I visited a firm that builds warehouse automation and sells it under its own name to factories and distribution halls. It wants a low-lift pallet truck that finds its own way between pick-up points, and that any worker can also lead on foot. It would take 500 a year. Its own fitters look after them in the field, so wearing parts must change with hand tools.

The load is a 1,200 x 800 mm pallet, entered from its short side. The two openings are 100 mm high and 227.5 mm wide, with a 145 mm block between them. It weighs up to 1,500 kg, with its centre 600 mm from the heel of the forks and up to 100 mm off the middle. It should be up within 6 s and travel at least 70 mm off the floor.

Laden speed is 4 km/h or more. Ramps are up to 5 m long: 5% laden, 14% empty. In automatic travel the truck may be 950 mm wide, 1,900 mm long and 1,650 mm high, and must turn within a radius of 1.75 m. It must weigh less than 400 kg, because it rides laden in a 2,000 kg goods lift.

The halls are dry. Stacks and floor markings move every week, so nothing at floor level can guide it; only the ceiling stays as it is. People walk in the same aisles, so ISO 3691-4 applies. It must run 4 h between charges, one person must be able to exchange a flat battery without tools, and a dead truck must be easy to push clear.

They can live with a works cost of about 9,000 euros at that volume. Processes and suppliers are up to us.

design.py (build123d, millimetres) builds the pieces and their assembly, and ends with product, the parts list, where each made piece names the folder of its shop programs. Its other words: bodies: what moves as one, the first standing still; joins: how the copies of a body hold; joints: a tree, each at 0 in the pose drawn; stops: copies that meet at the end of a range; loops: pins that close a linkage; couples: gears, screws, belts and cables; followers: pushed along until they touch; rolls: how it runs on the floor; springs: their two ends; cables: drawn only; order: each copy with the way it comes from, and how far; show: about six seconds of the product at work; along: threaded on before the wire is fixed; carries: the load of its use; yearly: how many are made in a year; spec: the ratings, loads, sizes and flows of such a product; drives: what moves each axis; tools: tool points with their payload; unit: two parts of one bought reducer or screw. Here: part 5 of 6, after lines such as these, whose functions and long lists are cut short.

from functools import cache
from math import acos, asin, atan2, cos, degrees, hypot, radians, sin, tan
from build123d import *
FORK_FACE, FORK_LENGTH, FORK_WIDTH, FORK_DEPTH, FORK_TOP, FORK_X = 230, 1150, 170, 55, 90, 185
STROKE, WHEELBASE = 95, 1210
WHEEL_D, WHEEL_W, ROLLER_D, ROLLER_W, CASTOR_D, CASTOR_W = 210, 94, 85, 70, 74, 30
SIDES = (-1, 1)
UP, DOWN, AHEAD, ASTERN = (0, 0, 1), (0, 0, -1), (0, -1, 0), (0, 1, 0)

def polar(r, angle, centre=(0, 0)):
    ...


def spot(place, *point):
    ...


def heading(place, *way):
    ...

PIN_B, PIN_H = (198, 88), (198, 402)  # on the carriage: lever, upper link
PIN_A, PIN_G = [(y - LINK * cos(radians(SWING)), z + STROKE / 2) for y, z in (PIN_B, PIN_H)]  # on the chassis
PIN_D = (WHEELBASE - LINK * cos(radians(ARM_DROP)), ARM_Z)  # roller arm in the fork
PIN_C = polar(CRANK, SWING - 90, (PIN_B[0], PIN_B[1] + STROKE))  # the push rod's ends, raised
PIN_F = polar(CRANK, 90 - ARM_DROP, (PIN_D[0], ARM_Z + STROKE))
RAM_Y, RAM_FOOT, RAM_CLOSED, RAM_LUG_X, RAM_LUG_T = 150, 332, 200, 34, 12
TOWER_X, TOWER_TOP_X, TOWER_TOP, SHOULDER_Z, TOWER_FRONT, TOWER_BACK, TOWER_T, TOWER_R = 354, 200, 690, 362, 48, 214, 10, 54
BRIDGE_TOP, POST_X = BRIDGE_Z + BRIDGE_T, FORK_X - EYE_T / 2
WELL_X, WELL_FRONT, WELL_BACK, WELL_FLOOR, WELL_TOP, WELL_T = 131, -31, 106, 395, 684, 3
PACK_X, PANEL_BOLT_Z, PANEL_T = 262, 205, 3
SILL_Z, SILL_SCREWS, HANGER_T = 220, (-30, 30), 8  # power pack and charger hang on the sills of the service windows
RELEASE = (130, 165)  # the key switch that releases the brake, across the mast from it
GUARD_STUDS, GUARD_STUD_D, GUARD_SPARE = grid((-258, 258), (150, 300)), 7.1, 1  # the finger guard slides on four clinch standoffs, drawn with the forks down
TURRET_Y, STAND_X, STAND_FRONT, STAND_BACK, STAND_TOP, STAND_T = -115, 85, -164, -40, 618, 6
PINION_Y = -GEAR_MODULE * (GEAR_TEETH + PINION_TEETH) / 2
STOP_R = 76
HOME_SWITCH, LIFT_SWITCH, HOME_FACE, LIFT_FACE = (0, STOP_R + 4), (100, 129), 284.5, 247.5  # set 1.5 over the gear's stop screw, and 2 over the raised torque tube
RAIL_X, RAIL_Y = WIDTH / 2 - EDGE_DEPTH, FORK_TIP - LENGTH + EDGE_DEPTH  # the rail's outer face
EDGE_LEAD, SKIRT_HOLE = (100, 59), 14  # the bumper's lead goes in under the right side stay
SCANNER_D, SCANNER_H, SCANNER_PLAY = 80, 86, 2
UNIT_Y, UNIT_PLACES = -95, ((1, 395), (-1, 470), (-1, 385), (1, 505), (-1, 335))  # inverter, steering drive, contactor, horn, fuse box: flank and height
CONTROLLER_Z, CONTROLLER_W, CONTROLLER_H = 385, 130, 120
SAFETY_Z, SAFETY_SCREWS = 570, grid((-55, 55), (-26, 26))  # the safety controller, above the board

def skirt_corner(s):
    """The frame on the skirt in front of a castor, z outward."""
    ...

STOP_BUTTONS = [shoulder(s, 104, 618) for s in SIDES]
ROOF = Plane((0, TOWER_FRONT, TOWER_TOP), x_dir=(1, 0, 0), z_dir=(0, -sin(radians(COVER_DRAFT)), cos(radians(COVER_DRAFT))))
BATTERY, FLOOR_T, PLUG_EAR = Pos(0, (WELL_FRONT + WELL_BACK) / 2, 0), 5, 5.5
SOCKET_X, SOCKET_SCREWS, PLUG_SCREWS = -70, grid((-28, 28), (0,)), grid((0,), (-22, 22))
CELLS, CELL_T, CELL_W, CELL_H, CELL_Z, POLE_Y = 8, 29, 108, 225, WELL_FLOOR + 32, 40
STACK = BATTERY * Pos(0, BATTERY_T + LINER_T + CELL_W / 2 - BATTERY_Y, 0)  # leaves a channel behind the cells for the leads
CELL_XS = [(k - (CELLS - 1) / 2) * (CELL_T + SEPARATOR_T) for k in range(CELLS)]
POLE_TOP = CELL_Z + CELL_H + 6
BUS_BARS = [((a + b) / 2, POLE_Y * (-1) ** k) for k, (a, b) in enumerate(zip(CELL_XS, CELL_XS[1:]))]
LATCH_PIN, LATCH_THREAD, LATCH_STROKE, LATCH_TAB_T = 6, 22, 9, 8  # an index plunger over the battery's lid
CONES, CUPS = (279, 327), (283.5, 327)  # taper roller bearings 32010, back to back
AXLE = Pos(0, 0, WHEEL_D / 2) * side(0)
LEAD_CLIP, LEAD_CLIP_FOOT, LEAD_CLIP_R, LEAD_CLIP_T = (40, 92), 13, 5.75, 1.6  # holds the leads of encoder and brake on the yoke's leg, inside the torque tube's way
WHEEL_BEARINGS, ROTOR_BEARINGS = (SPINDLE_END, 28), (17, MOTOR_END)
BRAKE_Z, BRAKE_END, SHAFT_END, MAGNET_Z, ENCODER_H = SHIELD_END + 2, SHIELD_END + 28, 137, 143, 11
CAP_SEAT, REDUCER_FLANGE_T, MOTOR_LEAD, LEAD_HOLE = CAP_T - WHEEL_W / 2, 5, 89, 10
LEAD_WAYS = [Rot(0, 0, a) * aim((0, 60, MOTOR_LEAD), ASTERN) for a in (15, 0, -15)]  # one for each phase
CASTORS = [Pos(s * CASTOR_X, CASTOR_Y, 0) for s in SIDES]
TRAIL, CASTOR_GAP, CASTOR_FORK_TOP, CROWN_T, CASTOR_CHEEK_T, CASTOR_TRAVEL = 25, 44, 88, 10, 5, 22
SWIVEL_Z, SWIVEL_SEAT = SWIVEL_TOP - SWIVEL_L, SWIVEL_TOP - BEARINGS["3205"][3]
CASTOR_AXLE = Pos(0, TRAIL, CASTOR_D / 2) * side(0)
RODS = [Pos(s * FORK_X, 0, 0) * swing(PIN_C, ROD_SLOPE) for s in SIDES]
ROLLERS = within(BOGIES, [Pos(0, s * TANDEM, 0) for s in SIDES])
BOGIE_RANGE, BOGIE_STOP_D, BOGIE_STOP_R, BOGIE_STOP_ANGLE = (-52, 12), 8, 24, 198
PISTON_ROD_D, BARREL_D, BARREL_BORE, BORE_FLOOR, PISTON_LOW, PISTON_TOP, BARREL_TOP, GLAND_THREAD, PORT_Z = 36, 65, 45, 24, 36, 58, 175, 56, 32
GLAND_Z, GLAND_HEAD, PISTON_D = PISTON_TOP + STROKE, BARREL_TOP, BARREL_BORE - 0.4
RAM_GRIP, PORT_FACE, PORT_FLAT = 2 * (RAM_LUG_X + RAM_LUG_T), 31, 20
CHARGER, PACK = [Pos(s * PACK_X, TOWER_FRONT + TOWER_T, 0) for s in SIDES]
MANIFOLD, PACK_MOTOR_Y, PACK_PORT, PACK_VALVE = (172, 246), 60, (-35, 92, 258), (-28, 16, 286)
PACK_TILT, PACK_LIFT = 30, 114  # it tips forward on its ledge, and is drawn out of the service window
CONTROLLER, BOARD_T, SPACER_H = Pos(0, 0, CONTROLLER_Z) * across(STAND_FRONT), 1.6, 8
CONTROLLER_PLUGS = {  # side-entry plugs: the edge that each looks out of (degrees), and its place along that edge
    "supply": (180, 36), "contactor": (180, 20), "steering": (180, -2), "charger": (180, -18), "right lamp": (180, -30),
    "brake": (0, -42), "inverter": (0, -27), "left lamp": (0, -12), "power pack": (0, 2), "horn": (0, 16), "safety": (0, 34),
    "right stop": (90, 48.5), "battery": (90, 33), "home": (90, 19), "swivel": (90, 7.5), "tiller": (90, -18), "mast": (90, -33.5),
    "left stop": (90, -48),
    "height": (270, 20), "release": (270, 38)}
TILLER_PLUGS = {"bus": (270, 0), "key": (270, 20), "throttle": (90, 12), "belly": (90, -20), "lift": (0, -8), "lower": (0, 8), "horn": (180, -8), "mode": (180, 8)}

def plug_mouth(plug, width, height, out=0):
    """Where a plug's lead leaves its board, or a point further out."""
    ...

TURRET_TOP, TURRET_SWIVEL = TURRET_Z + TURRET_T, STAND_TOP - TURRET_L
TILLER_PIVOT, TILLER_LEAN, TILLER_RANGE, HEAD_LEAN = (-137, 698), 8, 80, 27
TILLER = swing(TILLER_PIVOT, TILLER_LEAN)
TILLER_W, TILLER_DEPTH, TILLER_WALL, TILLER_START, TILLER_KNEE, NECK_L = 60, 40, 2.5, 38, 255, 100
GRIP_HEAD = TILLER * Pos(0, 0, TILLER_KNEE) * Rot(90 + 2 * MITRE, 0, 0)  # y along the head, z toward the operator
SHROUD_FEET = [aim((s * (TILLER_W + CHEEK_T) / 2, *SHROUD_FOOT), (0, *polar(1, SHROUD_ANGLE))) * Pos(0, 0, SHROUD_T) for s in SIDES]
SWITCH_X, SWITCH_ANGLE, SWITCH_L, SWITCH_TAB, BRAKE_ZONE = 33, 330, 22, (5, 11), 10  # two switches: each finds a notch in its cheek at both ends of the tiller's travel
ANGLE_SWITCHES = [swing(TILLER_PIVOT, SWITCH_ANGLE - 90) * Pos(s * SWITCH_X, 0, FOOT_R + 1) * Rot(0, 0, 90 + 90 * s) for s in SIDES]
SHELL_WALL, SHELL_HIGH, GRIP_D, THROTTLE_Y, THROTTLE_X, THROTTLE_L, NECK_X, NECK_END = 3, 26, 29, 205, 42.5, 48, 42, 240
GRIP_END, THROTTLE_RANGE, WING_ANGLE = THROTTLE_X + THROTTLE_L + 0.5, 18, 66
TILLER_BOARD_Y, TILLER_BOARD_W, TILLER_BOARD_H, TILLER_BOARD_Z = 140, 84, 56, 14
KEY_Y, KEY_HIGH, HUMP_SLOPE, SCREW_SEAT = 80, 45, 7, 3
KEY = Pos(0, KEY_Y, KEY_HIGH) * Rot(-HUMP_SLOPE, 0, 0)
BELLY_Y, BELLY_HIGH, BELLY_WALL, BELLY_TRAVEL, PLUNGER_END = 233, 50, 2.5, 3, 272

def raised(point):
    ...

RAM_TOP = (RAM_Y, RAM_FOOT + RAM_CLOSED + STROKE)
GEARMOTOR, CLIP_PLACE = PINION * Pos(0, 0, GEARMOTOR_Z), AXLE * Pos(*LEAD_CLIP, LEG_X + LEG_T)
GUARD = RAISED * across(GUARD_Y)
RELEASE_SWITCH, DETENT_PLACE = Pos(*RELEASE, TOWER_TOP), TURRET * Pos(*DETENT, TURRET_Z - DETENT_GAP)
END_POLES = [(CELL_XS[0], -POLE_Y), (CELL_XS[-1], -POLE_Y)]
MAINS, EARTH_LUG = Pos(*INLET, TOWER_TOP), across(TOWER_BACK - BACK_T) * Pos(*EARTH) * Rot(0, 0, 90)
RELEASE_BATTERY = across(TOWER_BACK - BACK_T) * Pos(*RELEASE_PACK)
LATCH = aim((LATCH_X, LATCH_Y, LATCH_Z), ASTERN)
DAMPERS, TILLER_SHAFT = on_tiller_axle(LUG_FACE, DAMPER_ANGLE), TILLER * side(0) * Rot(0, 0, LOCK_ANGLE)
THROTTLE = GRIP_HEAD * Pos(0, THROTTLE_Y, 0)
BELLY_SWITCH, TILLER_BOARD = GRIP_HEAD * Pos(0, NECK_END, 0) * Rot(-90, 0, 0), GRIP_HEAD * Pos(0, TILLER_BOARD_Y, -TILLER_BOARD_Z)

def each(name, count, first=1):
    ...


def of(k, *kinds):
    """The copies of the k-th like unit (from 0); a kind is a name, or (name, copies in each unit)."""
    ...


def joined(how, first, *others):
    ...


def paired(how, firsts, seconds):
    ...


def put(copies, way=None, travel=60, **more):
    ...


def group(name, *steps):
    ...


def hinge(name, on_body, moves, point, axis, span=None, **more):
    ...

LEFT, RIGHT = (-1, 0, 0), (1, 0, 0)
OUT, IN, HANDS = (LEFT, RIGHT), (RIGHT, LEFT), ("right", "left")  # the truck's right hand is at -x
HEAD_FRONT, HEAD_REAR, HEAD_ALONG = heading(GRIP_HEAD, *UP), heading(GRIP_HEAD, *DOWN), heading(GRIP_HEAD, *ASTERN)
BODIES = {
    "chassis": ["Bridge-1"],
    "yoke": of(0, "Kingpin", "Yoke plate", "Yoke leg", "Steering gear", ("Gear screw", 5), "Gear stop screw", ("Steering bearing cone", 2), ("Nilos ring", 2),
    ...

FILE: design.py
JOINTS = [
    hinge("steering", "chassis", "yoke", (0, 0, CONES[1]), UP, (-90, 90)),
    hinge("steering pinion", "chassis", "pinion", (0, PINION_Y, BRIDGE_TOP), UP),
    hinge("traction", "yoke", "drive wheel", (0, 0, WHEEL_D / 2), RIGHT),
    hinge("traction rotor", "yoke", "rotor", (ROTOR_BEARINGS[0], 0, WHEEL_D / 2), RIGHT),
    hinge("ram foot", "chassis", "ram", (0, RAM_Y, RAM_FOOT), RIGHT),
    {"name": "lift", "type": "slide", "on": "ram", "moves": "piston", "at": [0, RAM_Y, RAM_FOOT + GLAND_Z], "axis": list(UP), "range": [-STROKE, 0]},
    hinge("lever", "chassis", "lever", (FORK_X, *PIN_A), RIGHT),
    hinge("carriage", "lever", "carriage", (FORK_X, *raised(PIN_B)), RIGHT),
    {"name": "guard", "type": "slide", "on": "chassis", "moves": "guard", "at": spot(GUARD, *GUARD_STUDS[0], 0), "axis": list(UP), "range": [-STROKE - GUARD_SPARE, GUARD_SPARE]},
    {"name": "battery latch", "type": "slide", "on": "chassis", "moves": "battery latch", "at": spot(LATCH, 0, 0, 0), "axis": list(ASTERN), "range": [0, LATCH_STROKE],
     "holds_by": ["Battery latch-1", "Battery latch pin-1"]},
    {"name": "battery", "type": "slide", "on": "chassis", "moves": "battery", "at": spot(BATTERY, 0, 0, WELL_TOP), "axis": list(UP), "range": [0, 280],
     "lifts_off": True, "after": {"battery latch": LATCH_STROKE}},
    hinge("tiller swivel", "chassis", "turret", (0, TURRET_Y, STAND_TOP - 12), UP, (-90, 90), holds_by=["Detent nose-1", "Turret disc-1"]),
    {"name": "detent", "type": "slide", "on": "chassis", "moves": "detent", "at": spot(DETENT_PLACE, 0, 0, 0), "axis": list(UP), "range": [-3, 0]},
    hinge("tiller", "turret", "tiller", (0, *TILLER_PIVOT), RIGHT, (0, TILLER_RANGE)),
    hinge("throttle", "tiller", "throttle", spot(THROTTLE, 0, 0, 0), RIGHT, (-THROTTLE_RANGE, THROTTLE_RANGE), holds_by=["Throttle sensor-1", "Throttle sensor rotor-1"]),  # by the sensor's own centring spring
    {"name": "belly button", "type": "slide", "on": "tiller", "moves": "belly button", "at": spot(BELLY_SWITCH, 0, 0, 0), "axis": HEAD_ALONG, "range": [-BELLY_TRAVEL, 0],
     "holds_by": ["Belly switch-1", "Belly switch plunger-1"]},
]
LOOPS = [{"between": ["piston", "carriage"], "at": [0, *RAM_TOP], "axis": list(RIGHT)}]
WHEELS = [["traction", "Drive tyre-1"]]
JOINS = [  # Welds are MIG. Every screw in metal that has no self-locking nut goes in with thread lock.
    *joined("weld", "Bridge-1", *of(0, ("Pivot post", 2), ("Ram lug", 2), "Stand")), ["Stand-1", "Stand top-1", "weld"],
    *paired("weld", each("Pivot post", 2), each("Bulkhead", 2)),
    *joined("weld", "Tower-1", *of(0, ("Bulkhead", 2), "Tower back", "Skirt", ("Stop plate", 2), "Latch tab"), "Bumper tab-4", "Bumper tab-6"),
    *joined("weld", "Deck-1", *of(0, ("Bulkhead", 2), "Nose wall", "Skirt")),
    *joined("weld", "Skirt-1", *each("Bumper tab", 3), "Bumper tab-5"), *joined("weld", "Bumper rail-1", *of(0, ("Front stay", 2), ("Side stay", 2))),
    *joined("weld", "Battery well-1", *of(0, "Well stool", "Well back", "Fascia bar", ("Roof tab", 2))),
    *joined("weld", "Battery case-1", "Battery floor-1", "Battery back-1"), ["Battery back-1", "Battery rib-1", "weld"],
    *joined("weld", "Yoke plate-1", "Kingpin-1", "Yoke leg-1"),
    *joined("weld", "Carriage plate-1", *of(0, ("Carriage rib", 2), ("Cross bar", 2), ("Ram bracket", 2), ("Fork", 2), ("Fork rib", 4), ("Heel gusset", 4))),
    *(join for bar in each("Cross bar", 2) for join in joined("weld", bar, *of(0, ("Carriage rib", 2), ("Ram bracket", 2)))),
    *joined("weld", "Torque tube-1", "Lever plate-2", "Lever plate-3"), *joined("weld", "Turret disc-1", *of(0, "Turret spindle", ("Turret lug", 2), "Turret peg")),
    *paired("weld", each("Turret lug", 2), each("Switch tab", 2)), ["Guard sheet-1", "Guard rim-1", "weld"], *joined("press", "Guard sheet-1", *each("Guard standoff", 4)),
    ["Tower-1", "Rating plate-1", "glue"], *joined("press", "Pinion housing-1", *each("Pinion bearing outer", 2)),
    *joined("press", "Steering pinion-1", *each("Pinion bearing inner", 2)), ["Pinion circlip-1", "Steering pinion-1", "snap"],
    *joined("weld", "Tiller arm-1", *of(0, "Tiller neck", ("Tiller cheek", 2))),
    *joined("weld", "Mast-1", "Mast foot-1", "Head floor-1"), *joined("weld", "Head box-1", "Head floor-1", "Head lid-1"), ["Lidar hood-1", "Hood top-1", "weld"],
    ["Bumper rail-1", "Safety edge-1", "glue"], *joined("press", "Steering housing-1", *each("Steering bearing cup", 2)),
    *joined("press", "Kingpin-1", *each("Steering bearing cone", 2)),
    ["Motor housing-1", "Traction stator-1", "glue"], ["Magnet holder-1", "Encoder magnet-1", "glue"],
    *joined("press", "Rotor shaft-1", *each("Rotor bearing inner", 2)), *joined("glue", "Rotor shaft-1", "Traction rotor-1", "Magnet holder-1"),
    *joined("press", "Wheel hub-1", *each("Wheel bearing outer", 2)),
    *joined("press", "Turret housing-1", *each("Turret bearing outer", 2)), *joined("press", "Turret spindle-1", *each("Turret bearing inner", 2)),
    *joined("crimp", "Tiller arm-1", *each("Shroud nut", 2)), *joined("crimp", "Tiller neck-1", *each("Neck nut", 6)),  # rivet nuts, upset behind the wall
    *joined("press", "Well stool-1", *each("Socket nut", 2)), *joined("press", "Battery case-1", *each("Lid nut", 4)),
    *joined("press", "Head box-1", *of(0, ("Door nut", 4), ("Keypad nut", 4), ("Bracket nut", 4))),
    *paired("press", each("Turret lug", 2), each("Tiller bush", 2)), *paired("press", each("Tiller cheek", 2), 2 * ["Tiller stop pin-1"]),
    *joined("glue", "Throttle tie-1", *each("Throttle", 2), "Throttle sensor rotor-1"),
    ["Belly switch plunger-1", "Belly button-1", "glue"], *joined("glue", "Head cap-1", "Camera window-1", "Aerial-1"),
    ["Battery floor-1", "Cell pad-1", "glue"], ["Cell pad-1", "Cell shelf-1", "glue"], *joined("glue", "Battery case-1", *each("End pad", 2), "Cell liner-1"),
    *joined("glue", "Battery back-1", "Back pad-1", *each("Back strip", 2)), ["Battery lid-1", "Hold-down pad-1", "glue"],
    *(join for first in (1, 2) for join in paired("glue", each("Cell separator", CELLS - 1), each("Cell", CELLS - 1, first))),
    *paired("snap", each("Link clip", 8), each("Link pin", 8)), *paired("snap", each("Rod clip", 4), each("Rod pin", 4)),
    *paired("snap", each("Ram clip", 2), each("Ram pin", 2)),
]
FORK_WELDS, CARRIAGE_STEPS, CASTOR_STEPS = [], [], []
for k, (s, hand) in enumerate(zip(SIDES, HANDS)):
    x, n, out, inward = s * FORK_X, k + 1, OUT[k], IN[k]
    bushes, pins, clips = of(k, ("Frame bush", 4)), of(k, ("Link pin", 4)), of(k, ("Link clip", 4))
    BODIES |= {
        f"{hand} link": [*of(k, ("Link plate", 2)), f"Spacer-{n + 2}", *pins[2:], *clips[2:]],
        f"{hand} rod": of(k, "Push rod", "Rod eye", ("Rod bush", 2), "Adjusting stud", "Adjusting nut", "Eye nut"),
        f"{hand} arm": [*of(k, "Arm tube", ("Arm plate", 2), ("Arm ear", 2), ("Arm bush", 2), ("Bogie bush", 2), ("Bogie stop pin", 2)), f"Rod pin-{2 * n}",
                        f"Rod clip-{2 * n}"],
        f"{hand} bogie": of(k, ("Bogie plate", 2), ("Bogie journal", 2), ("Bogie screw", 2), ("Roller axle", 2), ("Axle spring pin", 4), ("Roller shim", 4),
                            ("Roller bearing inner", 4)),
        f"{hand} swivel": of(k, "Castor guide", "Castor bearing inner", "Castor spring"),
        f"{hand} castor": of(k, "Castor stem", "Castor crown", ("Castor cheek", 2), "Castor washer", "Castor nut", "Castor sleeve", "Castor axle screw", "Castor axle nut"),
        f"{hand} castor wheel": of(k, "Castor wheel"),
    }
    JOINTS += [
        hinge(f"{hand} link", "chassis", f"{hand} link", (x, *PIN_G), RIGHT),
        hinge(f"{hand} rod", "lever", f"{hand} rod", (x, *PIN_C), RIGHT),
        hinge(f"{hand} arm", "carriage", f"{hand} arm", (x, *raised(PIN_D)), RIGHT),
        hinge(f"{hand} bogie", f"{hand} arm", f"{hand} bogie", (x, WHEELBASE, ROLLER_D / 2), RIGHT, BOGIE_RANGE, holds_by="load"),  # it rocks freely and follows the floor
        hinge(f"{hand} swivel", "chassis", f"{hand} swivel", spot(CASTORS[k], 0, 0, SWIVEL_Z + 10), UP),
        {"name": f"{hand} castor", "type": "slide", "on": f"{hand} swivel", "moves": f"{hand} castor", "at": spot(CASTORS[k], 0, 0, SWIVEL_Z + 20), "axis": list(UP),
         "range": [0, CASTOR_TRAVEL]},  # the stem is round: the spring's grip turns the guide with it
        hinge(f"{hand} castor wheel", f"{hand} castor", f"{hand} castor wheel", spot(CASTORS[k] * CASTOR_AXLE, 0, 0, 0), RIGHT),
    ]
    LOOPS += [{"between": [f"{hand} link", "carriage"], "at": [x, *raised(PIN_H)], "axis": list(RIGHT)},
              {"between": [f"{hand} rod", f"{hand} arm"], "at": [x, *PIN_F], "axis": list(RIGHT)}]
    WHEELS.append([f"{hand} castor wheel", f"Castor wheel-{n}"])
    JOINS += [
        *joined("weld", f"Fork-{n}", *of(k, ("Fork rib", 2), "Tip plate", "Tip band", ("Pivot boss", 2))), [f"Tip plate-{n}", f"Tip band-{n}", "weld"],
        *joined("weld", f"Spacer-{n}", *of(k, ("Lever plate", 2))),
        *joined("weld", f"Spacer-{n + 2}", *of(k, ("Link plate", 2))), *joined("weld", f"Arm tube-{n}", *of(k, ("Arm plate", 2), ("Arm ear", 2))),
        *joined("weld", f"Castor crown-{n}", *of(k, "Castor stem", ("Castor cheek", 2))),
        *joined("press", f"Pivot post-{n}", *bushes[::2]), *joined("press", f"Carriage rib-{n}", *bushes[1::2]),
        *paired("press", of(k, "Rod eye", "Push rod"), of(k, ("Rod bush", 2))),
        *joined("press", f"Arm tube-{n}", *of(k, ("Arm bush", 2))), *paired("press", of(k, ("Arm plate", 2)), of(k, ("Bogie bush", 2))),
        *paired("press", of(k, ("Arm plate", 2)), of(k, ("Bogie stop pin", 2))), *paired("press", 2 * of(k, ("Bogie plate", 2)), of(k, ("Axle spring pin", 4))),
        [f"Swivel housing-{n}", f"Castor bearing outer-{n}", "press"], [f"Castor guide-{n}", f"Castor bearing inner-{n}", "press"],
    ]
    bearing = lambda name, i: [f"{name} bearing inner-{i}", f"{name} bearing outer-{i}"]
    rollers = []
    for r in (2 * k, 2 * k + 1):
        name = f"roller {r + 1}"
        BODIES[name] = of(r, "Roller core", "Roller tyre", ("Roller bearing outer", 2))
        JOINTS.append(hinge(name, f"{hand} bogie", name, spot(ROLLERS[r], 0, 0, 0), RIGHT))
        WHEELS.append([name, f"Roller tyre-{r + 1}"])
        JOINS += [[f"Roller tyre-{r + 1}", f"Roller core-{r + 1}", "overmould"], *joined("press", f"Roller core-{r + 1}", *of(r, ("Roller bearing outer", 2)))]
        rollers += [group(name, put(f"Roller core-{r + 1}"), put(f"Roller tyre-{r + 1}", RIGHT, 75),
                          put(bearing("Roller", 2 * r + 1), LEFT, 20), put(bearing("Roller", 2 * r + 2), RIGHT, 20), put(f"Roller axle-{r + 1}", RIGHT, 100),
                          put(f"Roller shim-{2 * r + 1}", LEFT, 20), put(f"Roller shim-{2 * r + 2}", RIGHT, 20)), put(f"@{name}", RIGHT, 100)]
    rod_way = heading(RODS[k], *ASTERN)
    FORK_WELDS += [group(f"{hand} fork", put(f"Fork-{n}"), put(of(k, ("Pivot boss", 2)), DOWN), put(of(k, ("Fork rib", 2)), DOWN), put(f"Tip plate-{n}", ASTERN),
                         put(f"Tip band-{n}", DOWN)), put(f"@{hand} fork", ASTERN)]
    CARRIAGE_STEPS += [
        group(f"{hand} link", put(f"Spacer-{n + 2}"), put(f"Link plate-{2 * n - 1}", LEFT, 20), put(f"Link plate-{2 * n}", RIGHT, 20)), put(f"@{hand} link", AHEAD),
        put(pins[3], inward), put(clips[3], DOWN, 30),
        put(pins[1], inward, 90), put(clips[1], DOWN, 30),
        group(f"{hand} rod", put(f"Push rod-{n}"), put(f"Rod bush-{2 * n}", RIGHT, 30),
              group(f"{hand} stud", put(f"Adjusting stud-{n}"), put(f"Adjusting nut-{n}", rod_way, 35), put(f"Eye nut-{n}", [-v for v in rod_way], 35)),
              put(f"@{hand} stud", [-v for v in rod_way], 30), put(f"Rod eye-{n}", [-v for v in rod_way], 30), put(f"Rod bush-{2 * n - 1}", RIGHT, 30)),
        group(f"{hand} arm", put(f"Arm tube-{n}"), put(f"Arm ear-{2 * n - 1}", LEFT), put(f"Arm ear-{2 * n}", RIGHT), put(f"Arm plate-{2 * n - 1}", LEFT, 30),
              put(f"Arm plate-{2 * n}", RIGHT, 30),
              put([f"Arm bush-{2 * n - 1}", f"Bogie bush-{2 * n - 1}"], LEFT, 30), put([f"Arm bush-{2 * n}", f"Bogie bush-{2 * n}"], RIGHT, 30),
              group(f"{hand} bogie", put(f"Bogie plate-{2 * n - 1}"), *rollers, put(f"Bogie plate-{2 * n}", RIGHT, 20), put(of(k, ("Axle spring pin", 4)), UP, 40)),
              put(f"@{hand} bogie", DOWN, 80), put(f"Bogie journal-{2 * n - 1}", LEFT, 20), put(f"Bogie journal-{2 * n}", RIGHT, 20),
              put(f"Bogie screw-{2 * n - 1}", LEFT, 30), put(f"Bogie screw-{2 * n}", RIGHT, 30),
              put(f"Bogie stop pin-{2 * n - 1}", LEFT, 25), put(f"Bogie stop pin-{2 * n}", RIGHT, 25),
              put(f"@{hand} rod", UP), put(f"Rod pin-{2 * n}", inward, 80), put(f"Rod clip-{2 * n}", AHEAD, 30)),
        put(f"@{hand} arm", DOWN, 90), put(f"Arm pin-{n}", out, 175), put(of(k, ("Arm set screw", 2)), DOWN, 20), put(f"Rod pin-{2 * n - 1}", inward, 90),
        put(f"Rod clip-{2 * n - 1}", AHEAD, 30),
    ]
    CASTOR_STEPS += [
        group(f"{hand} castor", group(f"{hand} castor fork", put(f"Castor crown-{n}"), put(of(k, ("Castor cheek", 2)), DOWN), put(f"Castor stem-{n}", UP)),
              group(f"{hand} castor swivel", put(f"Swivel housing-{n}"), put(bearing("Castor", n), UP, 25), put(f"Castor guide-{n}", DOWN, 50)),
              put(f"@{hand} castor fork"), put(f"Castor spring-{n}", UP, 80), put(f"@{hand} castor swivel", UP, 70), put(f"Castor washer-{n}", UP, 30),
              put(f"Castor nut-{n}", UP, 30),
              put(of(k, "Castor wheel", "Castor sleeve"), DOWN), put(f"Castor axle screw-{n}", RIGHT, 75), put(f"Castor axle nut-{n}", LEFT, 20)),
        put(f"@{hand} castor", DOWN, 130), put(of(k, ("Castor screw", 6)), UP, 35),
    ]

TILLER_UP, TILLER_AHEAD = heading(TILLER, *UP), heading(TILLER, *AHEAD)
ORDER = [
    group("inner frame", put("Bridge-1"), put("Pivot post-1", LEFT), put("Pivot post-2", RIGHT), put(each("Ram lug", 2), UP), put("Stand-1", UP),
          put("Stand top-1", UP)),  # its three axes are reamed in line and the steering's seats are bored now, while they lie open; a fixture holds them so while the shell is welded on
    group("chassis frame", put("@inner frame"), put("Bulkhead-1", LEFT, 100), put("Bulkhead-2", RIGHT, 100),
          put("Tower-1", ASTERN, 200), put("Tower back-1", ASTERN), put("Deck-1", AHEAD, 260), put("Nose wall-1", AHEAD, 260), put("Skirt-1", AHEAD, 260),
          put(each("Bumper tab", 2), AHEAD), put(each("Bumper tab", 2, 3), LEFT), put(each("Bumper tab", 2, 5), RIGHT),
          *(put(of(k, "Stop plate"), heading(STOP_BUTTONS[k], *UP), 10) for k in (0, 1)), put("Latch tab-1", UP)),
    put("@chassis frame"), put(["Frame bush-1", "Frame bush-3"], RIGHT, 30), put(["Frame bush-5", "Frame bush-7"], LEFT, 30),  # drawn in with a bolt
    *(step for k in (0, 1) for step in (
        put(of(k, "Stop button guard", "Emergency stop button"), heading(STOP_BUTTONS[k], *UP), 50),
        put(of(k, "Stop button ring"), path=[heading(STOP_BUTTONS[k], 0, 0, -40), [0, 0, -110], [0, 140, 0]]),
        put(of(k, "Side lamp"), OUT[k], 30), put(of(k, "Lamp nut"), IN[k], 16), put(of(k, "Blanking screw"), heading(skirt_corner(SIDES[k]), *UP), 20))),
    put("Rating plate-1", heading(STOP_BUTTONS[0], *UP), 10),
    group("guard", put("Guard sheet-1"), put(each("Guard standoff", 4), ASTERN, 12), put("Guard rim-1", ASTERN), put(each("Guard slide washer", 4), AHEAD, 12)),
    put("@guard", ASTERN, 30), put(each("Guard keeper washer", 4), AHEAD, 10), put(each("Guard screw", 4), AHEAD, 12),
    group("mast", put("Head box-1"), put(each("Door nut", 4), AHEAD, 10), put(each("Keypad nut", 4), LEFT, 10), put(each("Bracket nut", 4), ASTERN, 10),
          put("Head floor-1", DOWN), put("Head lid-1", UP), put("Mast-1", DOWN), put("Mast foot-1", DOWN)),
    put("@mast", UP), put(each("Mast screw", 4), UP, 40), put(each("Mast nut", 4), DOWN, 20),
    group("turret swivel", put("Turret housing-1"), put(bearing("Turret", 1), DOWN, 20), put(bearing("Turret", 2), UP, 20)),
    put("@turret swivel", path=[[0, 0, -60], [0, 130, 0]]), put(each("Turret screw", 6), UP, 25), put(["Detent plunger-1", "Detent nose-1"], DOWN, 30),
    group("turret", put("Turret disc-1"), put("Turret spindle-1", DOWN, 20), put(each("Turret lug", 2), UP), put("Turret peg-1", DOWN, 20),
          put("Switch tab-1", RIGHT, 20), put("Switch tab-2", LEFT, 20), put("Tiller bush-1", LEFT, 15), put("Tiller bush-2", RIGHT, 15),
          put(each("Tiller angle switch", 2), heading(ANGLE_SWITCHES[0], *DOWN), 25), put(each("Angle switch nut", 2), heading(ANGLE_SWITCHES[0], *UP), 12)),
    put("@turret", UP, 120), put("Turret locknut-1", DOWN, 40), put(["Swivel sensor-1", "Swivel sensor rotor-1"], DOWN, 35),
    put(each("Sensor screw", 2), path=[[0, 0, -45], [0, 130, 0]]), put("Swivel set screw-1", ASTERN, 10),
    group("pinion", put("Pinion housing-1"), group("pinion shaft", put("Steering pinion-1"), put(bearing("Pinion", 1), UP, 40)), put("@pinion shaft", DOWN, 45),
          put(bearing("Pinion", 2), UP, 25), put("Pinion circlip-1", UP, 15)),
    put("@pinion", path=[[0, 0, 55], [0, 110, 0]]), put(["Steering motor-1", "Steering motor shaft-1"], path=[[0, 0, 38], [0, 110, 0]]),
    put(each("Steering motor screw", 4), DOWN, 50),
    group("ram", put("Ram barrel-1"), group("piston", put("Ram piston-1"), put("Piston seal-1", DOWN, 30), put("Piston guide strip-1", DOWN, 25)), put("@piston", UP),
          group("gland", put("Ram gland-1"), put("Rod guide strip-1", UP, 25), put("Wiper seal-1", UP, 15)), put("@gland", UP, 190), put("Hose fitting-1", RIGHT, 15)),
    put("@ram", path=[[0, -90, 0], [0, 0, 400]]),
    put("Ram pin-1", path=[[-100, 0, 0], [0, 0, 70], [0, -110, 0], [20, 0, 0]]), put("Ram clip-1", path=[[0, -45, 0], [0, 0, 70], [0, -60, 0]]),
    group("steering housing", put("Steering housing-1"), put("Steering bearing cup-1", DOWN, 20), put("Steering bearing cup-2", UP, 20)),
    put("@steering housing", path=[[0, 0, 45], [0, 32, 0], [0, 0, 380]]), put(each("Steering housing screw", 6), path=[[0, 0, 70], [0, 32, 0], [0, 0, 350]]),
    put(each("Steering stop screw", 2), DOWN, 20), put(each("Proximity switch", 2), UP, 75),
    put("Proximity switch nut-1", UP, 55), put("Proximity switch nut-2", DOWN, 50),
    put("Mains inlet-1", UP, 35), put(each("Inlet screw", 2), UP, 12), put("Earth lug-1", path=[[0, -130, 0], [0, 0, 120]]), put("Earth screw-1", AHEAD, 15),
    put("Brake release switch-1", UP, 30), put("Release switch ring-1", path=[[0, 0, -200], [0, 80, 0]]),
    put("Release battery-1", path=[[0, -112, 0], [0, 0, 150]]), put(each("Unit screw", 2, 19), path=[[0, -112, 0], [0, 0, 150]]),
    group("carriage",
          group("carriage frame", put("Carriage plate-1"), put(each("Carriage rib", 2), AHEAD), put(each("Cross bar", 2), AHEAD), put(each("Ram bracket", 2), AHEAD),
                put(each("Heel gusset", 4), AHEAD), *FORK_WELDS), put("@carriage frame"),
          put(["Frame bush-2", "Frame bush-4"], LEFT, 70), put(["Frame bush-6", "Frame bush-8"], RIGHT, 70),
          group("lever", put("Torque tube-1"), put("Lever plate-2", LEFT, 20), put("Lever plate-3", RIGHT, 20), put("Spacer-1", LEFT, 20), put("Spacer-2", RIGHT, 20),
                put("Lever plate-1", LEFT, 20), put("Lever plate-4", RIGHT, 20)),
          put("@lever", AHEAD), *CARRIAGE_STEPS),
    put("@carriage", path=[[0, 0, -111], [0, 200, 0]]), *(put(f"Link pin-{n}", way, 90) for n, way in ((1, RIGHT), (3, RIGHT), (5, LEFT), (7, LEFT))),
    put(["Link clip-1", "Link clip-5"], DOWN, 150), put(["Link clip-3", "Link clip-7"], path=[[0, 0, -35], [0, -90, 0]]),
    put("Ram pin-2", path=[[-100, 0, 0], [0, -110, 0], [20, 0, 0], [0, 0, 80]]), put("Ram clip-2", path=[[0, -70, 0], [0, 0, 80]]),

    group("drive unit",
          group("yoke", put("Yoke plate-1"), put("Kingpin-1", UP, 20), put("Yoke leg-1", DOWN)), put("@yoke"),
          put("Steering gear-1", UP, 110), put(each("Gear screw", 5), DOWN, 35), put("Gear stop screw-1", UP, 20), put("Nilos ring-1", UP, 90),
          put("Steering bearing cone-1", UP, 90),
          group("wheel drive", put("Motor housing-1"), put("Traction stator-1", RIGHT, 75), put(each("Motor grommet", 3), UP, 15),
                group("rotor", put("Rotor shaft-1"), put("Traction rotor-1", LEFT, 90), put(bearing("Rotor", 1), LEFT, 40), put(bearing("Rotor", 2), RIGHT, 45),
                      put(each("Shaft key", 2), ASTERN, 15), put("Magnet holder-1", RIGHT, 10), put("Encoder magnet-1", RIGHT, 10)),
                put("@rotor", RIGHT, 115), put("Wave washer-1", RIGHT, 40), put("End shield-1", RIGHT, 55), put(each("Shield screw", 4), RIGHT, 25),
                put("Friction plate-1", RIGHT, 40), put(["Brake-1", "Brake disc-1"], RIGHT, 35), put(each("Brake screw", 3), RIGHT, 45),
                put("Traction encoder-1", RIGHT, 15), put(each("Encoder screw", 2), RIGHT, 20),
                group("hub", put("Wheel hub-1"), put(bearing("Wheel", 1), LEFT, 35), put("Wheel spacer-1", RIGHT, 65), put(bearing("Wheel", 2), RIGHT, 25)),
                put("@hub", LEFT, 90), put(of(0, "Reducer ring", "Reducer carrier", "Reducer sun"), LEFT, 70), put(each("Reducer screw", 8), LEFT, 25),
                put("Hub cap-1", LEFT, 20), put(each("Carrier screw", 6), LEFT, 25)),
          put("@wheel drive", LEFT, 250), put(each("Motor flange screw", 6), RIGHT, 35), put("Lead clip-1", RIGHT, 20), put("Lead clip screw-1", RIGHT, 15),
          put(["Tyre rim-1", "Drive tyre-1"], LEFT, 110), put(each("Hub screw", 8), LEFT, 30)),
    put("@drive unit", DOWN, 330), put("Steering bearing cone-2", UP, 40), put("Nilos ring-2", UP, 25), put("Kingpin locknut-1", UP, 20),
    *CASTOR_STEPS,
    group("well", put("Well stool-1"), put(each("Socket nut", 2), UP, 10), put("Battery well-1", UP), put("Well back-1", ASTERN), put("Fascia bar-1", AHEAD),
          put("Roof tab-1", LEFT), put("Roof tab-2", RIGHT), put("Battery socket-1", DOWN, 30), put(each("Socket screw", 2), DOWN, 15)),
    put("@well", UP, 390), put(each("Well screw", 4), UP, 25),
    put(["Traction inverter-1", "Horn-1"], RIGHT), put(["Steering drive-1", "Main contactor-1", "Fuse box-1"], LEFT),
    put([*each("Unit screw", 4), *each("Unit screw", 2, 11)], RIGHT, 15), put([*each("Unit screw", 6, 5), *each("Unit screw", 2, 13)], LEFT, 15),
    put(each("Board spacer", 4), AHEAD, 10), put("Controller board-1", AHEAD), put(each("Board screw", 4), AHEAD, 10),
    put("Safety controller-1", AHEAD), put(each("Unit screw", 4, 15), AHEAD, 15),
    put("Power pack-1", turn={"at": [PACK_X, TOWER_FRONT, SILL_Z], "axis": list(RIGHT), "angle": PACK_TILT}, path=[[0, *polar(PACK_LIFT, 90 + PACK_TILT)], [0, -250, 0]]),
    put("Charger-1", path=[[0, 0, 47], [0, -150, 0]]), put(each("Sill screw", 4), UP, 25), put(each("Side panel", 2), AHEAD, 30), put(each("Bulkhead screw", 2), AHEAD, 30),
    put("Tiller spring-1", UP),
    group("tiller", group("tiller frame", put("Tiller arm-1"), put("Tiller neck-1", TILLER_UP), put("Tiller cheek-1", LEFT), put("Tiller cheek-2", RIGHT)),
          put("@tiller frame"), put(each("Shroud nut", 2), TILLER_AHEAD, 15),
          put(each("Neck nut", 2), HEAD_FRONT, 15), put(each("Neck nut", 4, 3), HEAD_REAR, 15),
          group("rear shell", put("Rear shell-1"), put(each("Thumb button", 4), HEAD_REAR, 25), put(each("Thumb button nut", 4), HEAD_FRONT, 20),
                put("Tiller board-1", HEAD_FRONT, 30), put(each("Grip dowel", 4), HEAD_FRONT, 15),
                group("throttle", put(["Throttle sensor-1", "Throttle sensor rotor-1"]), put("Throttle shaft-1", RIGHT, 120), put("Throttle tie-1", LEFT, 110),
                      put("Throttle-1", LEFT, 60), put("Throttle-2", RIGHT, 60)),
                put("@throttle", HEAD_FRONT), put(each("Inner screw", 6), HEAD_FRONT, 15), put(["Belly switch-1", "Belly switch plunger-1"], HEAD_FRONT, 30)),
          put("@rear shell", HEAD_REAR), put(each("Neck screw", 4, 3), HEAD_REAR, 20),
          group("front shell", put("Front shell-1"), put(["Key switch-1", "Key-1"], heading(GRIP_HEAD * KEY, *UP), 30),
                put("Key switch ring-1", heading(GRIP_HEAD * KEY, *DOWN), 25)),
          put("@front shell", HEAD_FRONT), put(of(0, ("Neck screw", 2), ("Shell screw", 6), ("Grip screw", 4)), HEAD_FRONT, 40),
          put("Belly switch nut-1", HEAD_ALONG, 40), put("Belly button-1", HEAD_ALONG, 45)),
    put("@tiller", TILLER_UP, 100), put("Tiller shaft-1", RIGHT, 120), put(each("Tiller set screw", 2), heading(TILLER_SHAFT, *RIGHT), 30), put("Tiller stop pin-1", RIGHT, 110),
    *(step for k in (0, 1) for step in (put(of(k, "Tiller damper", "Tiller damper rotor"), OUT[k], 15), put(of(k, ("Damper screw", 2)), OUT[k], 12),
                                        put(of(k, "Barrel cap"), OUT[k], 15), put(of(k, "Barrel screw"), OUT[k], 22))),
    put("Tiller shroud-1", TILLER_AHEAD), put(each("Shroud screw", 2), TILLER_AHEAD, 15), put(each("Shroud foot screw", 2), heading(TILLER * SHROUD_FEET[0], *UP), 15),
    put("Cover-1", AHEAD, 300), put(each("Cover washer", 2), AHEAD, 10), put(each("Cover screw", 2), AHEAD, 15), put(each("Roof strip", 2), UP),
    put(each("Roof screw", 4), tuple(ROOF.z_dir), 15), put("Fascia-1", UP, 110), put(each("Fascia screw", 4), AHEAD, 10),
    put("Ceiling camera-1", path=[[0, 0, -45], [0, 110, 0]]), put(each("Camera screw", 2), UP, 15), put("Head grommet-2", UP, 20),
    group("cap", put("Head cap-1"), put("Camera window-1", DOWN), put("Aerial-1", DOWN)), put("@cap", UP), put(each("Cap screw", 4), DOWN, 15),
    put(of(0, "Keypad", "Keypad keys", "Start key", "Task display"), RIGHT, 30), put(each("Keypad screw", 4), RIGHT, 10),
    put("Head grommet-1", AHEAD, 20), put("Skirt grommet-1", LEFT, 20), put(each("Lidar bracket", 2), AHEAD), put(each("Bracket screw", 4), AHEAD, 10), put("Lidar-1", AHEAD),
    put(each("Tilt screw", 2), LEFT, 12), put(each("Tilt screw", 2, 3), RIGHT, 12),
    group("door", put("Head door-1"), put("Vision computer-1", AHEAD), put(each("Computer screw", 4), ASTERN, 15)), put("@door", ASTERN),
    put(each("Door screw", 4), ASTERN, 10),
    group("scanner", put("Lidar hood-1"), put("Hood top-1", UP), put("Safety scanner-1", DOWN), put(each("Scanner screw", 4), UP, 12)), put("@scanner", AHEAD),
    put(each("Hood screw", 4), AHEAD, 15),
    group("bumper", put("Bumper rail-1"), put(each("Front stay", 2), ASTERN), put("Side stay-1", RIGHT), put("Side stay-2", LEFT), put("Safety edge-1", AHEAD, 520)),
    put("@bumper", path=[[0, 0, 5], [0, -520, 0]]), put(each("Bumper washer", 6), UP, 30), put(each("Bumper screw", 6), UP, 40),
    group("battery", group("battery case", put("Battery case-1"), put(each("Lid nut", 2), RIGHT, 10), put(each("Lid nut", 2, 3), LEFT, 10),
                           put("Battery floor-1", DOWN), put("Battery back-1", ASTERN), put("Battery rib-1", ASTERN)), put("@battery case"),
          put("End pad-1", path=[[10, 0, 0], [0, 0, 290]]), put("End pad-2", path=[[-10, 0, 0], [0, 0, 290]]), put(of(0, "Back pad", ("Back strip", 2)), UP, 290),
          put("Battery plug-1", UP, 310), put(each("Plug screw", 2), UP, 310),
          put("Cell pad-1", UP, 310), put("Cell shelf-1", UP, 290), put("Cell liner-1", UP, 290),
          group("stack", put("Cell-1"), *(put(copy, RIGHT, 20) for n in range(1, CELLS) for copy in (f"Cell separator-{n}", f"Cell-{n + 1}"))),
          put("@stack", UP, 290), put(of(0, ("Bus bar", CELLS - 1), ("Cable lug", 2)), UP), put(each("Pole screw", 2 * CELLS), UP),
          group("battery lid", put("Battery lid-1"), put("Battery handle-1", UP), put(each("Handle screw", 2), DOWN, 15), put("Battery management unit-1", DOWN),
                put(each("Management unit screw", 4), UP, 12), put("Hold-down pad-1", DOWN)),
          put("@battery lid", UP, 70), put(each("Lid screw", 2), LEFT, 10), put(each("Lid screw", 2, 3), RIGHT, 10)),
    put("@battery", UP, 310), put(["Battery latch-1", "Battery latch pin-1"], ASTERN, 40),
]


def lead(d, finish, *legs):
    """A cable through legs (body, corner, corner, ...), bent to 3.5 diameters at each corner."""
    corners = [(leg[0], Vector(*point)) for leg in legs for point in leg[1:]]
    ways = [(b - a).normalized() for (_, a), (_, b) in zip(corners, corners[1:])]
    through = [(*corners[0], ways[0])]
    for (body, p), before, after in zip(corners[1:], ways, ways[1:]):
        reach = 3.5 * d * tan(radians(before.get_angle(after)) / 2)
        through += [(body, p - before * reach, before), (body, p + after * reach, after)]
    through.append((*corners[-1], ways[-1]))
    through = [step for step, ahead in zip(through, [*through[1:], None]) if not ahead or (ahead[1] - step[1]).dot(step[2]) > 0.5]
    return {"d": d, "finish": finish, "through": [[body, [round(v, 1) for v in p], [round(v, 3) for v in way]] for body, p, way in through]}


def from_controller(plug, out, *corners):
    return "chassis", *(spot(CONTROLLER, *plug_mouth(CONTROLLER_PLUGS[plug], CONTROLLER_W, CONTROLLER_H, gap), SPACER_H + 5) for gap in (0, out)), *corners


def through_clip(offset, top):
    x, y, z = spot(CLIP_PLACE, offset, 0, LEAD_CLIP_R)
    return (x, y, z - 16), (x, y, top)


def in_head(*corners):
    return [spot(GRIP_HEAD, *corner) for corner in corners]


def from_tiller_board(plug, out, *corners):
    return "tiller", *(spot(TILLER_BOARD, *plug_mouth(TILLER_PLUGS[plug], TILLER_BOARD_W, TILLER_BOARD_H, gap), 5) for gap in (-3, out)), *in_head(*corners)


def in_stack(*corners):
    return [spot(STACK, x, y, POLE_TOP + z) for x, y, z in corners]


def mirrored(s, *corners):
    return [(s * x, y, z) for x, y, z in corners]


# Rail        Source                                     Feeds
# 230 V       mains inlet, fuse 6.3 A, frame earthed     charger (2.5 A), which gives 20 A to the battery through a fuse of 30 A (4 mm2)
# 25.6 V      8 cells, 60 Ah, fuse 125 A slow (16 mm2)   controller (fuse 7.5 A); the main contactor. All peaks at once are 115 + 60 + 17 + 4 = 196 A; the pack gives 200 A for 10 s
# 24 V power  main contactor                             inverter 120 A: traction motor 45 A rated, 115 A peak (3 cores of 10 mm2), and its encoder
#                                                        power pack, by its own contactor and fuse of 80 A: pump motor 60 A (10 mm2)
#                                                        steering drive 25 A (fuse 30 A, 4 mm2): steering motor 11 A rated, 17 A peak, and its encoder
# 24 V logic  controller, fuse 5 A, the key's relay      horn 0.4 A, lamps, vision computer 0.6 A, lidar, proximity switches, tiller board; safety controller and scanner 0.4 A;
#                                                        with the key out it is dead
# 24 V safe   logic rail, through both stop channels     contactor coil 0.4 A, brake 0.8 A, lowering valve 0.6 A, the pump's contactor 0.4 A, the enable inputs of both drives
# 5 V, 3.3 V  controller and tiller board, 0.5 A         processors, CAN, swivel sensor, throttle sensor; camera and keypad from the computer; encoders from their drives
# Stop channel A: the stop buttons' first contacts, the charger's contact and the safety controller's first contact hold a relay.
# Stop channel B: that relay's contact, the buttons' second contacts and the safety controller's second contact feed the safe rail.
# Without that rail the drives are off, the valve is shut and the brake falls in, whatever the processor does. A clamp of 33 V quenches the brake's coil in 35 ms.
# The safety controller (PL d, ISO 3691-4) reads the scanner's two outputs, the edge's four wires and end resistor, the encoder's two channels, both tiller switches,
# and, as a check on itself, the safe rail and the contactor's auxiliary contact. It opens its contacts if the edge is pressed, cut or shorted, or if the truck is too fast for the free field.
# Laden from 1.37 m/s the truck stops in 0.18 (130 ms) + 0.95 m; the scanner's field is then 1.5 m, and 3 m on a route with ramps.
# With anything in that field, in tight turns, and forks first, it may only creep at 0.1 m/s: it stops in 7 (70 ms) + 5 of the edge's 22, and in 19 down a ramp of 6%.
# While both switches find the tiller pulled down, the scanner is muted and the truck may creep away from a pressed edge.
# Brake release: the truck's own key, taken out of the tiller and turned in the release switch, puts the brake's coil straight on the switch's own battery through a fuse of 2 A,
# with drives and logic dead, and the truck is pushed clear. The truck's battery keeps that one charged, through a diode on the controller.
# A sheathed cable has a core for each pin of its plug. Plugs, hose ends and cable ties are left out
PLUS, MINUS, SHEATH, MOTOR_SHEATH, EARTH_WIRE, SENSE = "red plastic", "black plastic", "black rubber", "orange plastic", "#7fb51f plastic", "white plastic"
TILLER_SLACK = [spot(TILLER, 27 * s, 0, 70 + 27 * k) for k, s in ((0, 0), (1, 1), (3, -1), (5, 1), (6, 0))]  # the tiller's cable lies in waves in the arm, which pay out as it is pulled down
PHASES = ((-10, 50, -76), (-2.5, 57.5, -83.5), (5, 65, -91))  # each core's y in the kingpin, and its x and y in the stand
CABLES = [
    *(lead(8, colour, ("battery", *mirrored(s, (CELL_XS[-1], 15.5, POLE_TOP + 4), (CELL_XS[-1], 50, POLE_TOP + 4), (62, 50, 692)))) for s, colour in zip(SIDES, (MINUS, PLUS))),  # cells to the management unit
    *(lead(8, colour, ("battery", (x, 66.5, 692), (x, 94.5, 692), (SOCKET_X + u, 94.5, 580), (SOCKET_X + u, 94.5, 410), (SOCKET_X + u, 53.5, 410)))
      for x, u, colour in ((-56, -13, PLUS), (-45, 13, MINUS))),  # and on to the plug
    lead(4, SHEATH, ("battery", (-62, 62, 695), (-84, 64, 695), (-94, 93, 668), (-94, 93, 413), (-92, 53.5, 413))),  # its CAN and pilot lead
    *(lead(1.6, SENSE, ("battery", *in_stack((x, y, 2), (x, y, 16), (0.4 * x, 26, 16), (0.4 * x, 26, 28)))) for x, y in BUS_BARS[::2]),  # a sense lead from every bus bar and both end poles
    *(lead(1.6, SENSE, ("battery", *in_stack((x, y, 2), (x, y, 16), (0.4 * x, -38, 36), (0.4 * x, -24, 36)))) for x, y in (*BUS_BARS[1::2], *((x, y - 5.4) for x, y in END_POLES))),
    lead(2.5, SENSE, ("battery", *in_stack((CELL_XS[CELLS // 2], 8, -6), (CELL_XS[CELLS // 2], 8, 28)))),  # thermistor on a middle cell
    lead(8, PLUS, ("chassis", (-82, 25.5, 380), (-82, 5, 380), (-102, -35, 335), (-102, -61, 335))),  # socket to fuse box
    lead(6, MINUS, ("chassis", (-70, 25.5, 380), (-70, 2, 380), (-93, -36, 326), (-93, -61, 326))),  # socket to the minus bar
    lead(8, PLUS, ("chassis", (-102, -129, 335), (-102, -160, 335), (-126, -160, 388), (-126, -122, 388))),  # fuse box to contactor
    lead(8, PLUS, ("chassis", (-108, -68, 374), (-108, -24, 368), (94, -24, 368), (104, -49, 358))),  # contactor to inverter
    lead(8, MINUS, ("chassis", (-50, 37.5, 379), (116, 37.5, 379), (116, -49, 372))),  # socket to inverter
    lead(5, PLUS, ("chassis", (-112, -80, 364), (-112, -80, 349))),  # contactor to the steering's fuse
    *(lead(4.5, colour, ("chassis", (x, -61, 343), (x, -39, 343), (x, -39, 400), (x + 12, -38, 452), (x + 12, -54, 452))) for x, colour in ((-122, PLUS), (-116, MINUS))),  # fuse box to steering drive
    *(lead(7, colour, ("chassis", (124, -49, z), (150, -30, z), (200, 26, z - 8), (250, 60, z - 18), (250, 96, z - 18))) for z, colour in ((423, PLUS), (414, MINUS))),  # the inverter's supply studs to the pump's contactor
    *(lead(4.5, colour, ("chassis", (x, 80, 315), (x, 80, z + 16), (-215, 40, z + 20), (-190, 15, z + 15), (-152, -40, z), (-152, -95, z), (-127, -95, z)))
      for x, z, colour in ((-230, 330, PLUS), (-238, 337, MINUS))),  # charger to fuse box
    lead(7, SHEATH, ("chassis", spot(MAINS, 0, -5, -28), spot(MAINS, 0, -5, -62), (-206, 166, 612), (-300, 176, 400), (-280, 95, 365), (-280, 95, 315))),  # mains inlet to charger
    lead(3, EARTH_WIRE, ("chassis", spot(MAINS, 6, 8, -28), spot(MAINS, 6, 8, -50), spot(EARTH_LUG, 0, 45, 4.25), spot(EARTH_LUG, 0, 24, 4.25))),  # its earth to the frame
    *(lead(7, MOTOR_SHEATH, ("yoke", spot(AXLE * way, 0, 0, -14), spot(AXLE * way, 0, 0, 18), (MOTOR_LEAD, y, 224), (0, y, 224), (0, y, 270)),
           ("chassis", (0, y, 382), (u, y, 382), (u, v, 382), (u, v, 546), (122, v, 546), (122, v, 455)))
      for way, (y, u, v) in zip(LEAD_WAYS, PHASES)),  # traction motor: fine-stranded cores, loose from the yoke to the stand's window, so that 450 of their length take the twist
    lead(4, SHEATH, ("yoke", *(spot(AXLE, *polar(r, 60), BRAKE_END + 5.5) for r in (22, 50)), *through_clip(2, 228), (82, 16, 234), (3, 12, 233), (3, 12, 270)),
         ("chassis", (3, 12, 375), (104, 12, 375), (104, -49, 382))),  # encoder to inverter
    lead(4, SHEATH, ("chassis", (122, -141, 440), (122, -166, 440), (100, -166, 520), (74, -176, 580), (48, -178, 580))),  # and both its channels on to the safety controller
    lead(4, SHEATH, ("yoke", *(spot(AXLE, *polar(r, 80), BRAKE_END - 10) for r in (42, 64)), *through_clip(-2, 222), (82, 14, 228), (-3, 12, 227), (-3, 12, 270)),
         ("chassis", (-3, 12, 382), (60, 26, 382), (98, 22, 340), (103, -10, 326), (103, -150, 326), *from_controller("brake", 30)[:0:-1])),  # brake to controller
    lead(6, SHEATH, from_controller("release", 57, (143, -136, 266), (160, -20, 266), (152, 100, 262), (152, 177, 276), (134, 170, 420), (*RELEASE, 620),
                                    (*RELEASE, TOWER_TOP - 20))),  # its six cores: the charge for its own battery, the board's brake output, the coil
    lead(3, SHEATH, ("chassis", spot(RELEASE_BATTERY, 15, 31, 22), spot(RELEASE_BATTERY, 15, 45, 22), (RELEASE[0] - 6, RELEASE[1], 656),
                     (RELEASE[0] - 6, RELEASE[1], TOWER_TOP - 20))),  # that battery to the switch
    lead(8, MOTOR_SHEATH, ("chassis", (-103, UNIT_Y, 508), (-103, UNIT_Y, 546), (-66, UNIT_Y, 546), (-20, -98, 514), spot(GEARMOTOR, -16, 10, 165))),  # steering motor and its encoder
    lead(12, SHEATH, ("ram", (PORT_FACE + 26, RAM_Y, RAM_FOOT + PORT_Z)),
         ("chassis", (140, RAM_Y, RAM_FOOT + PORT_Z), spot(PACK, *PACK_PORT[:2], RAM_FOOT + PORT_Z), spot(PACK, *PACK_PORT))),  # hydraulic hose
    lead(6, SHEATH, from_controller("supply", 30, (-96, -129, 344))),
    lead(4, SHEATH, from_controller("contactor", 36, (-103, -122, 372))),
    lead(5, SHEATH, from_controller("steering", 38, (-103, -160, 450), (-103, -136, 450))),
    lead(5, SHEATH, from_controller("inverter", 42, (107, -141, 358))),
    lead(3, SHEATH, from_controller("horn", 30, (100, -150, 470), (100, -130, 492), (100, -118, 492))),
    lead(4, SHEATH, from_controller("power pack", 70, (143, -120, 396), (152, -26, 405), (200, 26, 397), (250, 60, 387), (250, 96, 387))),  # its contactor's coil and the valve
    lead(4, SHEATH, ("chassis", (262, 96, 380), (262, 68, 380), spot(PACK, *PACK_VALVE[:2], 320), spot(PACK, *PACK_VALVE))),
    lead(3, SHEATH, from_controller("charger", 70, (-146, -120, 390), (-152, -30, 370), (-203, 27, 368), (-250, 76, 362), (-250, 80, 315))),  # drive inhibit
    *(lead(3, SHEATH, from_controller(f"{hand} lamp", 62, *mirrored(s, (148, -120, z), (155, -20, 397), (203, 27, 384), (290, 42, 345), (316, 70, 330),
        (316, 147, 285), (TOWER_X - 22, 147, 285)))) for s, hand, z in zip(SIDES, HANDS, (412, 380))),
    *(lead(5, SHEATH, from_controller(f"{hand} stop", 24, *mirrored(s, (130, -150, 490), (146, -40, 540), (152, 104, 579)), spot(frame, 0, 0, -40)))
      for s, hand, frame in zip(SIDES, HANDS, STOP_BUTTONS)),
    lead(7, SHEATH, from_controller("safety", 26, (88, -184, 462), (42, -184, 498), (42, -182, SAFETY_Z - 34))),
    lead(4, SHEATH, ("chassis", (-RAIL_X, *EDGE_LEAD), (-320, *EDGE_LEAD), (-320, 15, 135), (-175, 15, 135), (-140, -120, 135), (-120, -150, 200), (-86, -184, 270), (-86, -186, 440),
                     (-42, -187, 490), (-42, -182, SAFETY_Z - 34))),  # safety edge
    lead(5, SHEATH, ("chassis", (-SCANNER_D / 2, -185, 135), (-66, -185, 135), (-78, -168, 145), (-78, -168, 200), (-78, -186, 270), (-78, -186, 436), (-34, -187, 486),
                     (-34, -182, SAFETY_Z - 34))),  # safety scanner
    lead(4, SHEATH, from_controller("height", 50, (135, -140, 276), (155, -20, 276), (150, 100, 272), (138, 183, 272), (135, 182, 340), (*LIFT_SWITCH, 345),
                                    (*LIFT_SWITCH, LIFT_FACE + 70))),
    lead(4, SHEATH, from_controller("battery", 50, (-36, -142, 497), (-58, -100, 480), (-58, -60, 420), (-58, -35, 378), (-58, 25.5, 378))),
    lead(4, SHEATH, from_controller("home", 46, (-22, -146, 491), (-44, -108, 478), (-44, -60, 430), (-42, -38, 376), (-28, STOP_R - 20, 371), (*HOME_SWITCH, 371), (*HOME_SWITCH, HOME_FACE + 70))),
    lead(4, SHEATH, from_controller("swivel", 58, (-14, -140, 503), (-22, -128, TURRET_SWIVEL - 24))),
    *(lead(3, SHEATH, ("chassis", *mirrored(s, (12, -178, SAFETY_Z - 34), (12, -178, 513), (10, TURRET_Y + 5, 514), (2.6, TURRET_Y + 3, 531), (2.6, TURRET_Y + 3, 600))),
           ("turret", *mirrored(s, (2.6, TURRET_Y + 3, 666), (12, -78, 664)), spot(switch, 0, 0, SWITCH_L + 11), spot(switch, 0, 0, SWITCH_L)))
      for s, switch in zip(SIDES, ANGLE_SWITCHES)),  # tiller switches
    lead(6, SHEATH, from_controller("tiller", 56, (0, TURRET_Y - 2.5, 501), (0, TURRET_Y - 2.5, 600)), ("turret", (0, TURRET_Y - 2.5, 665)),
         ("tiller", spot(TILLER, 0, 27, 8), spot(TILLER, 0, 6, 36), *TILLER_SLACK, spot(TILLER, 0, 0, TILLER_KNEE), *in_head((0, 85, -9)), from_tiller_board("bus", 0)[1])),
    lead(3, SHEATH, from_tiller_board("key", 6, (20, 105, 26), (8, KEY_Y + 8, 30))),
    lead(3, SHEATH, from_tiller_board("throttle", 8, (-8, 179, 17), (-8, THROTTLE_Y - 10, 19), (-8, THROTTLE_Y - 2, 11))),
    lead(3, SHEATH, from_tiller_board("belly", 8, (20, 190, 16), (6, 222, 15), (0, NECK_END - 14, 8))),
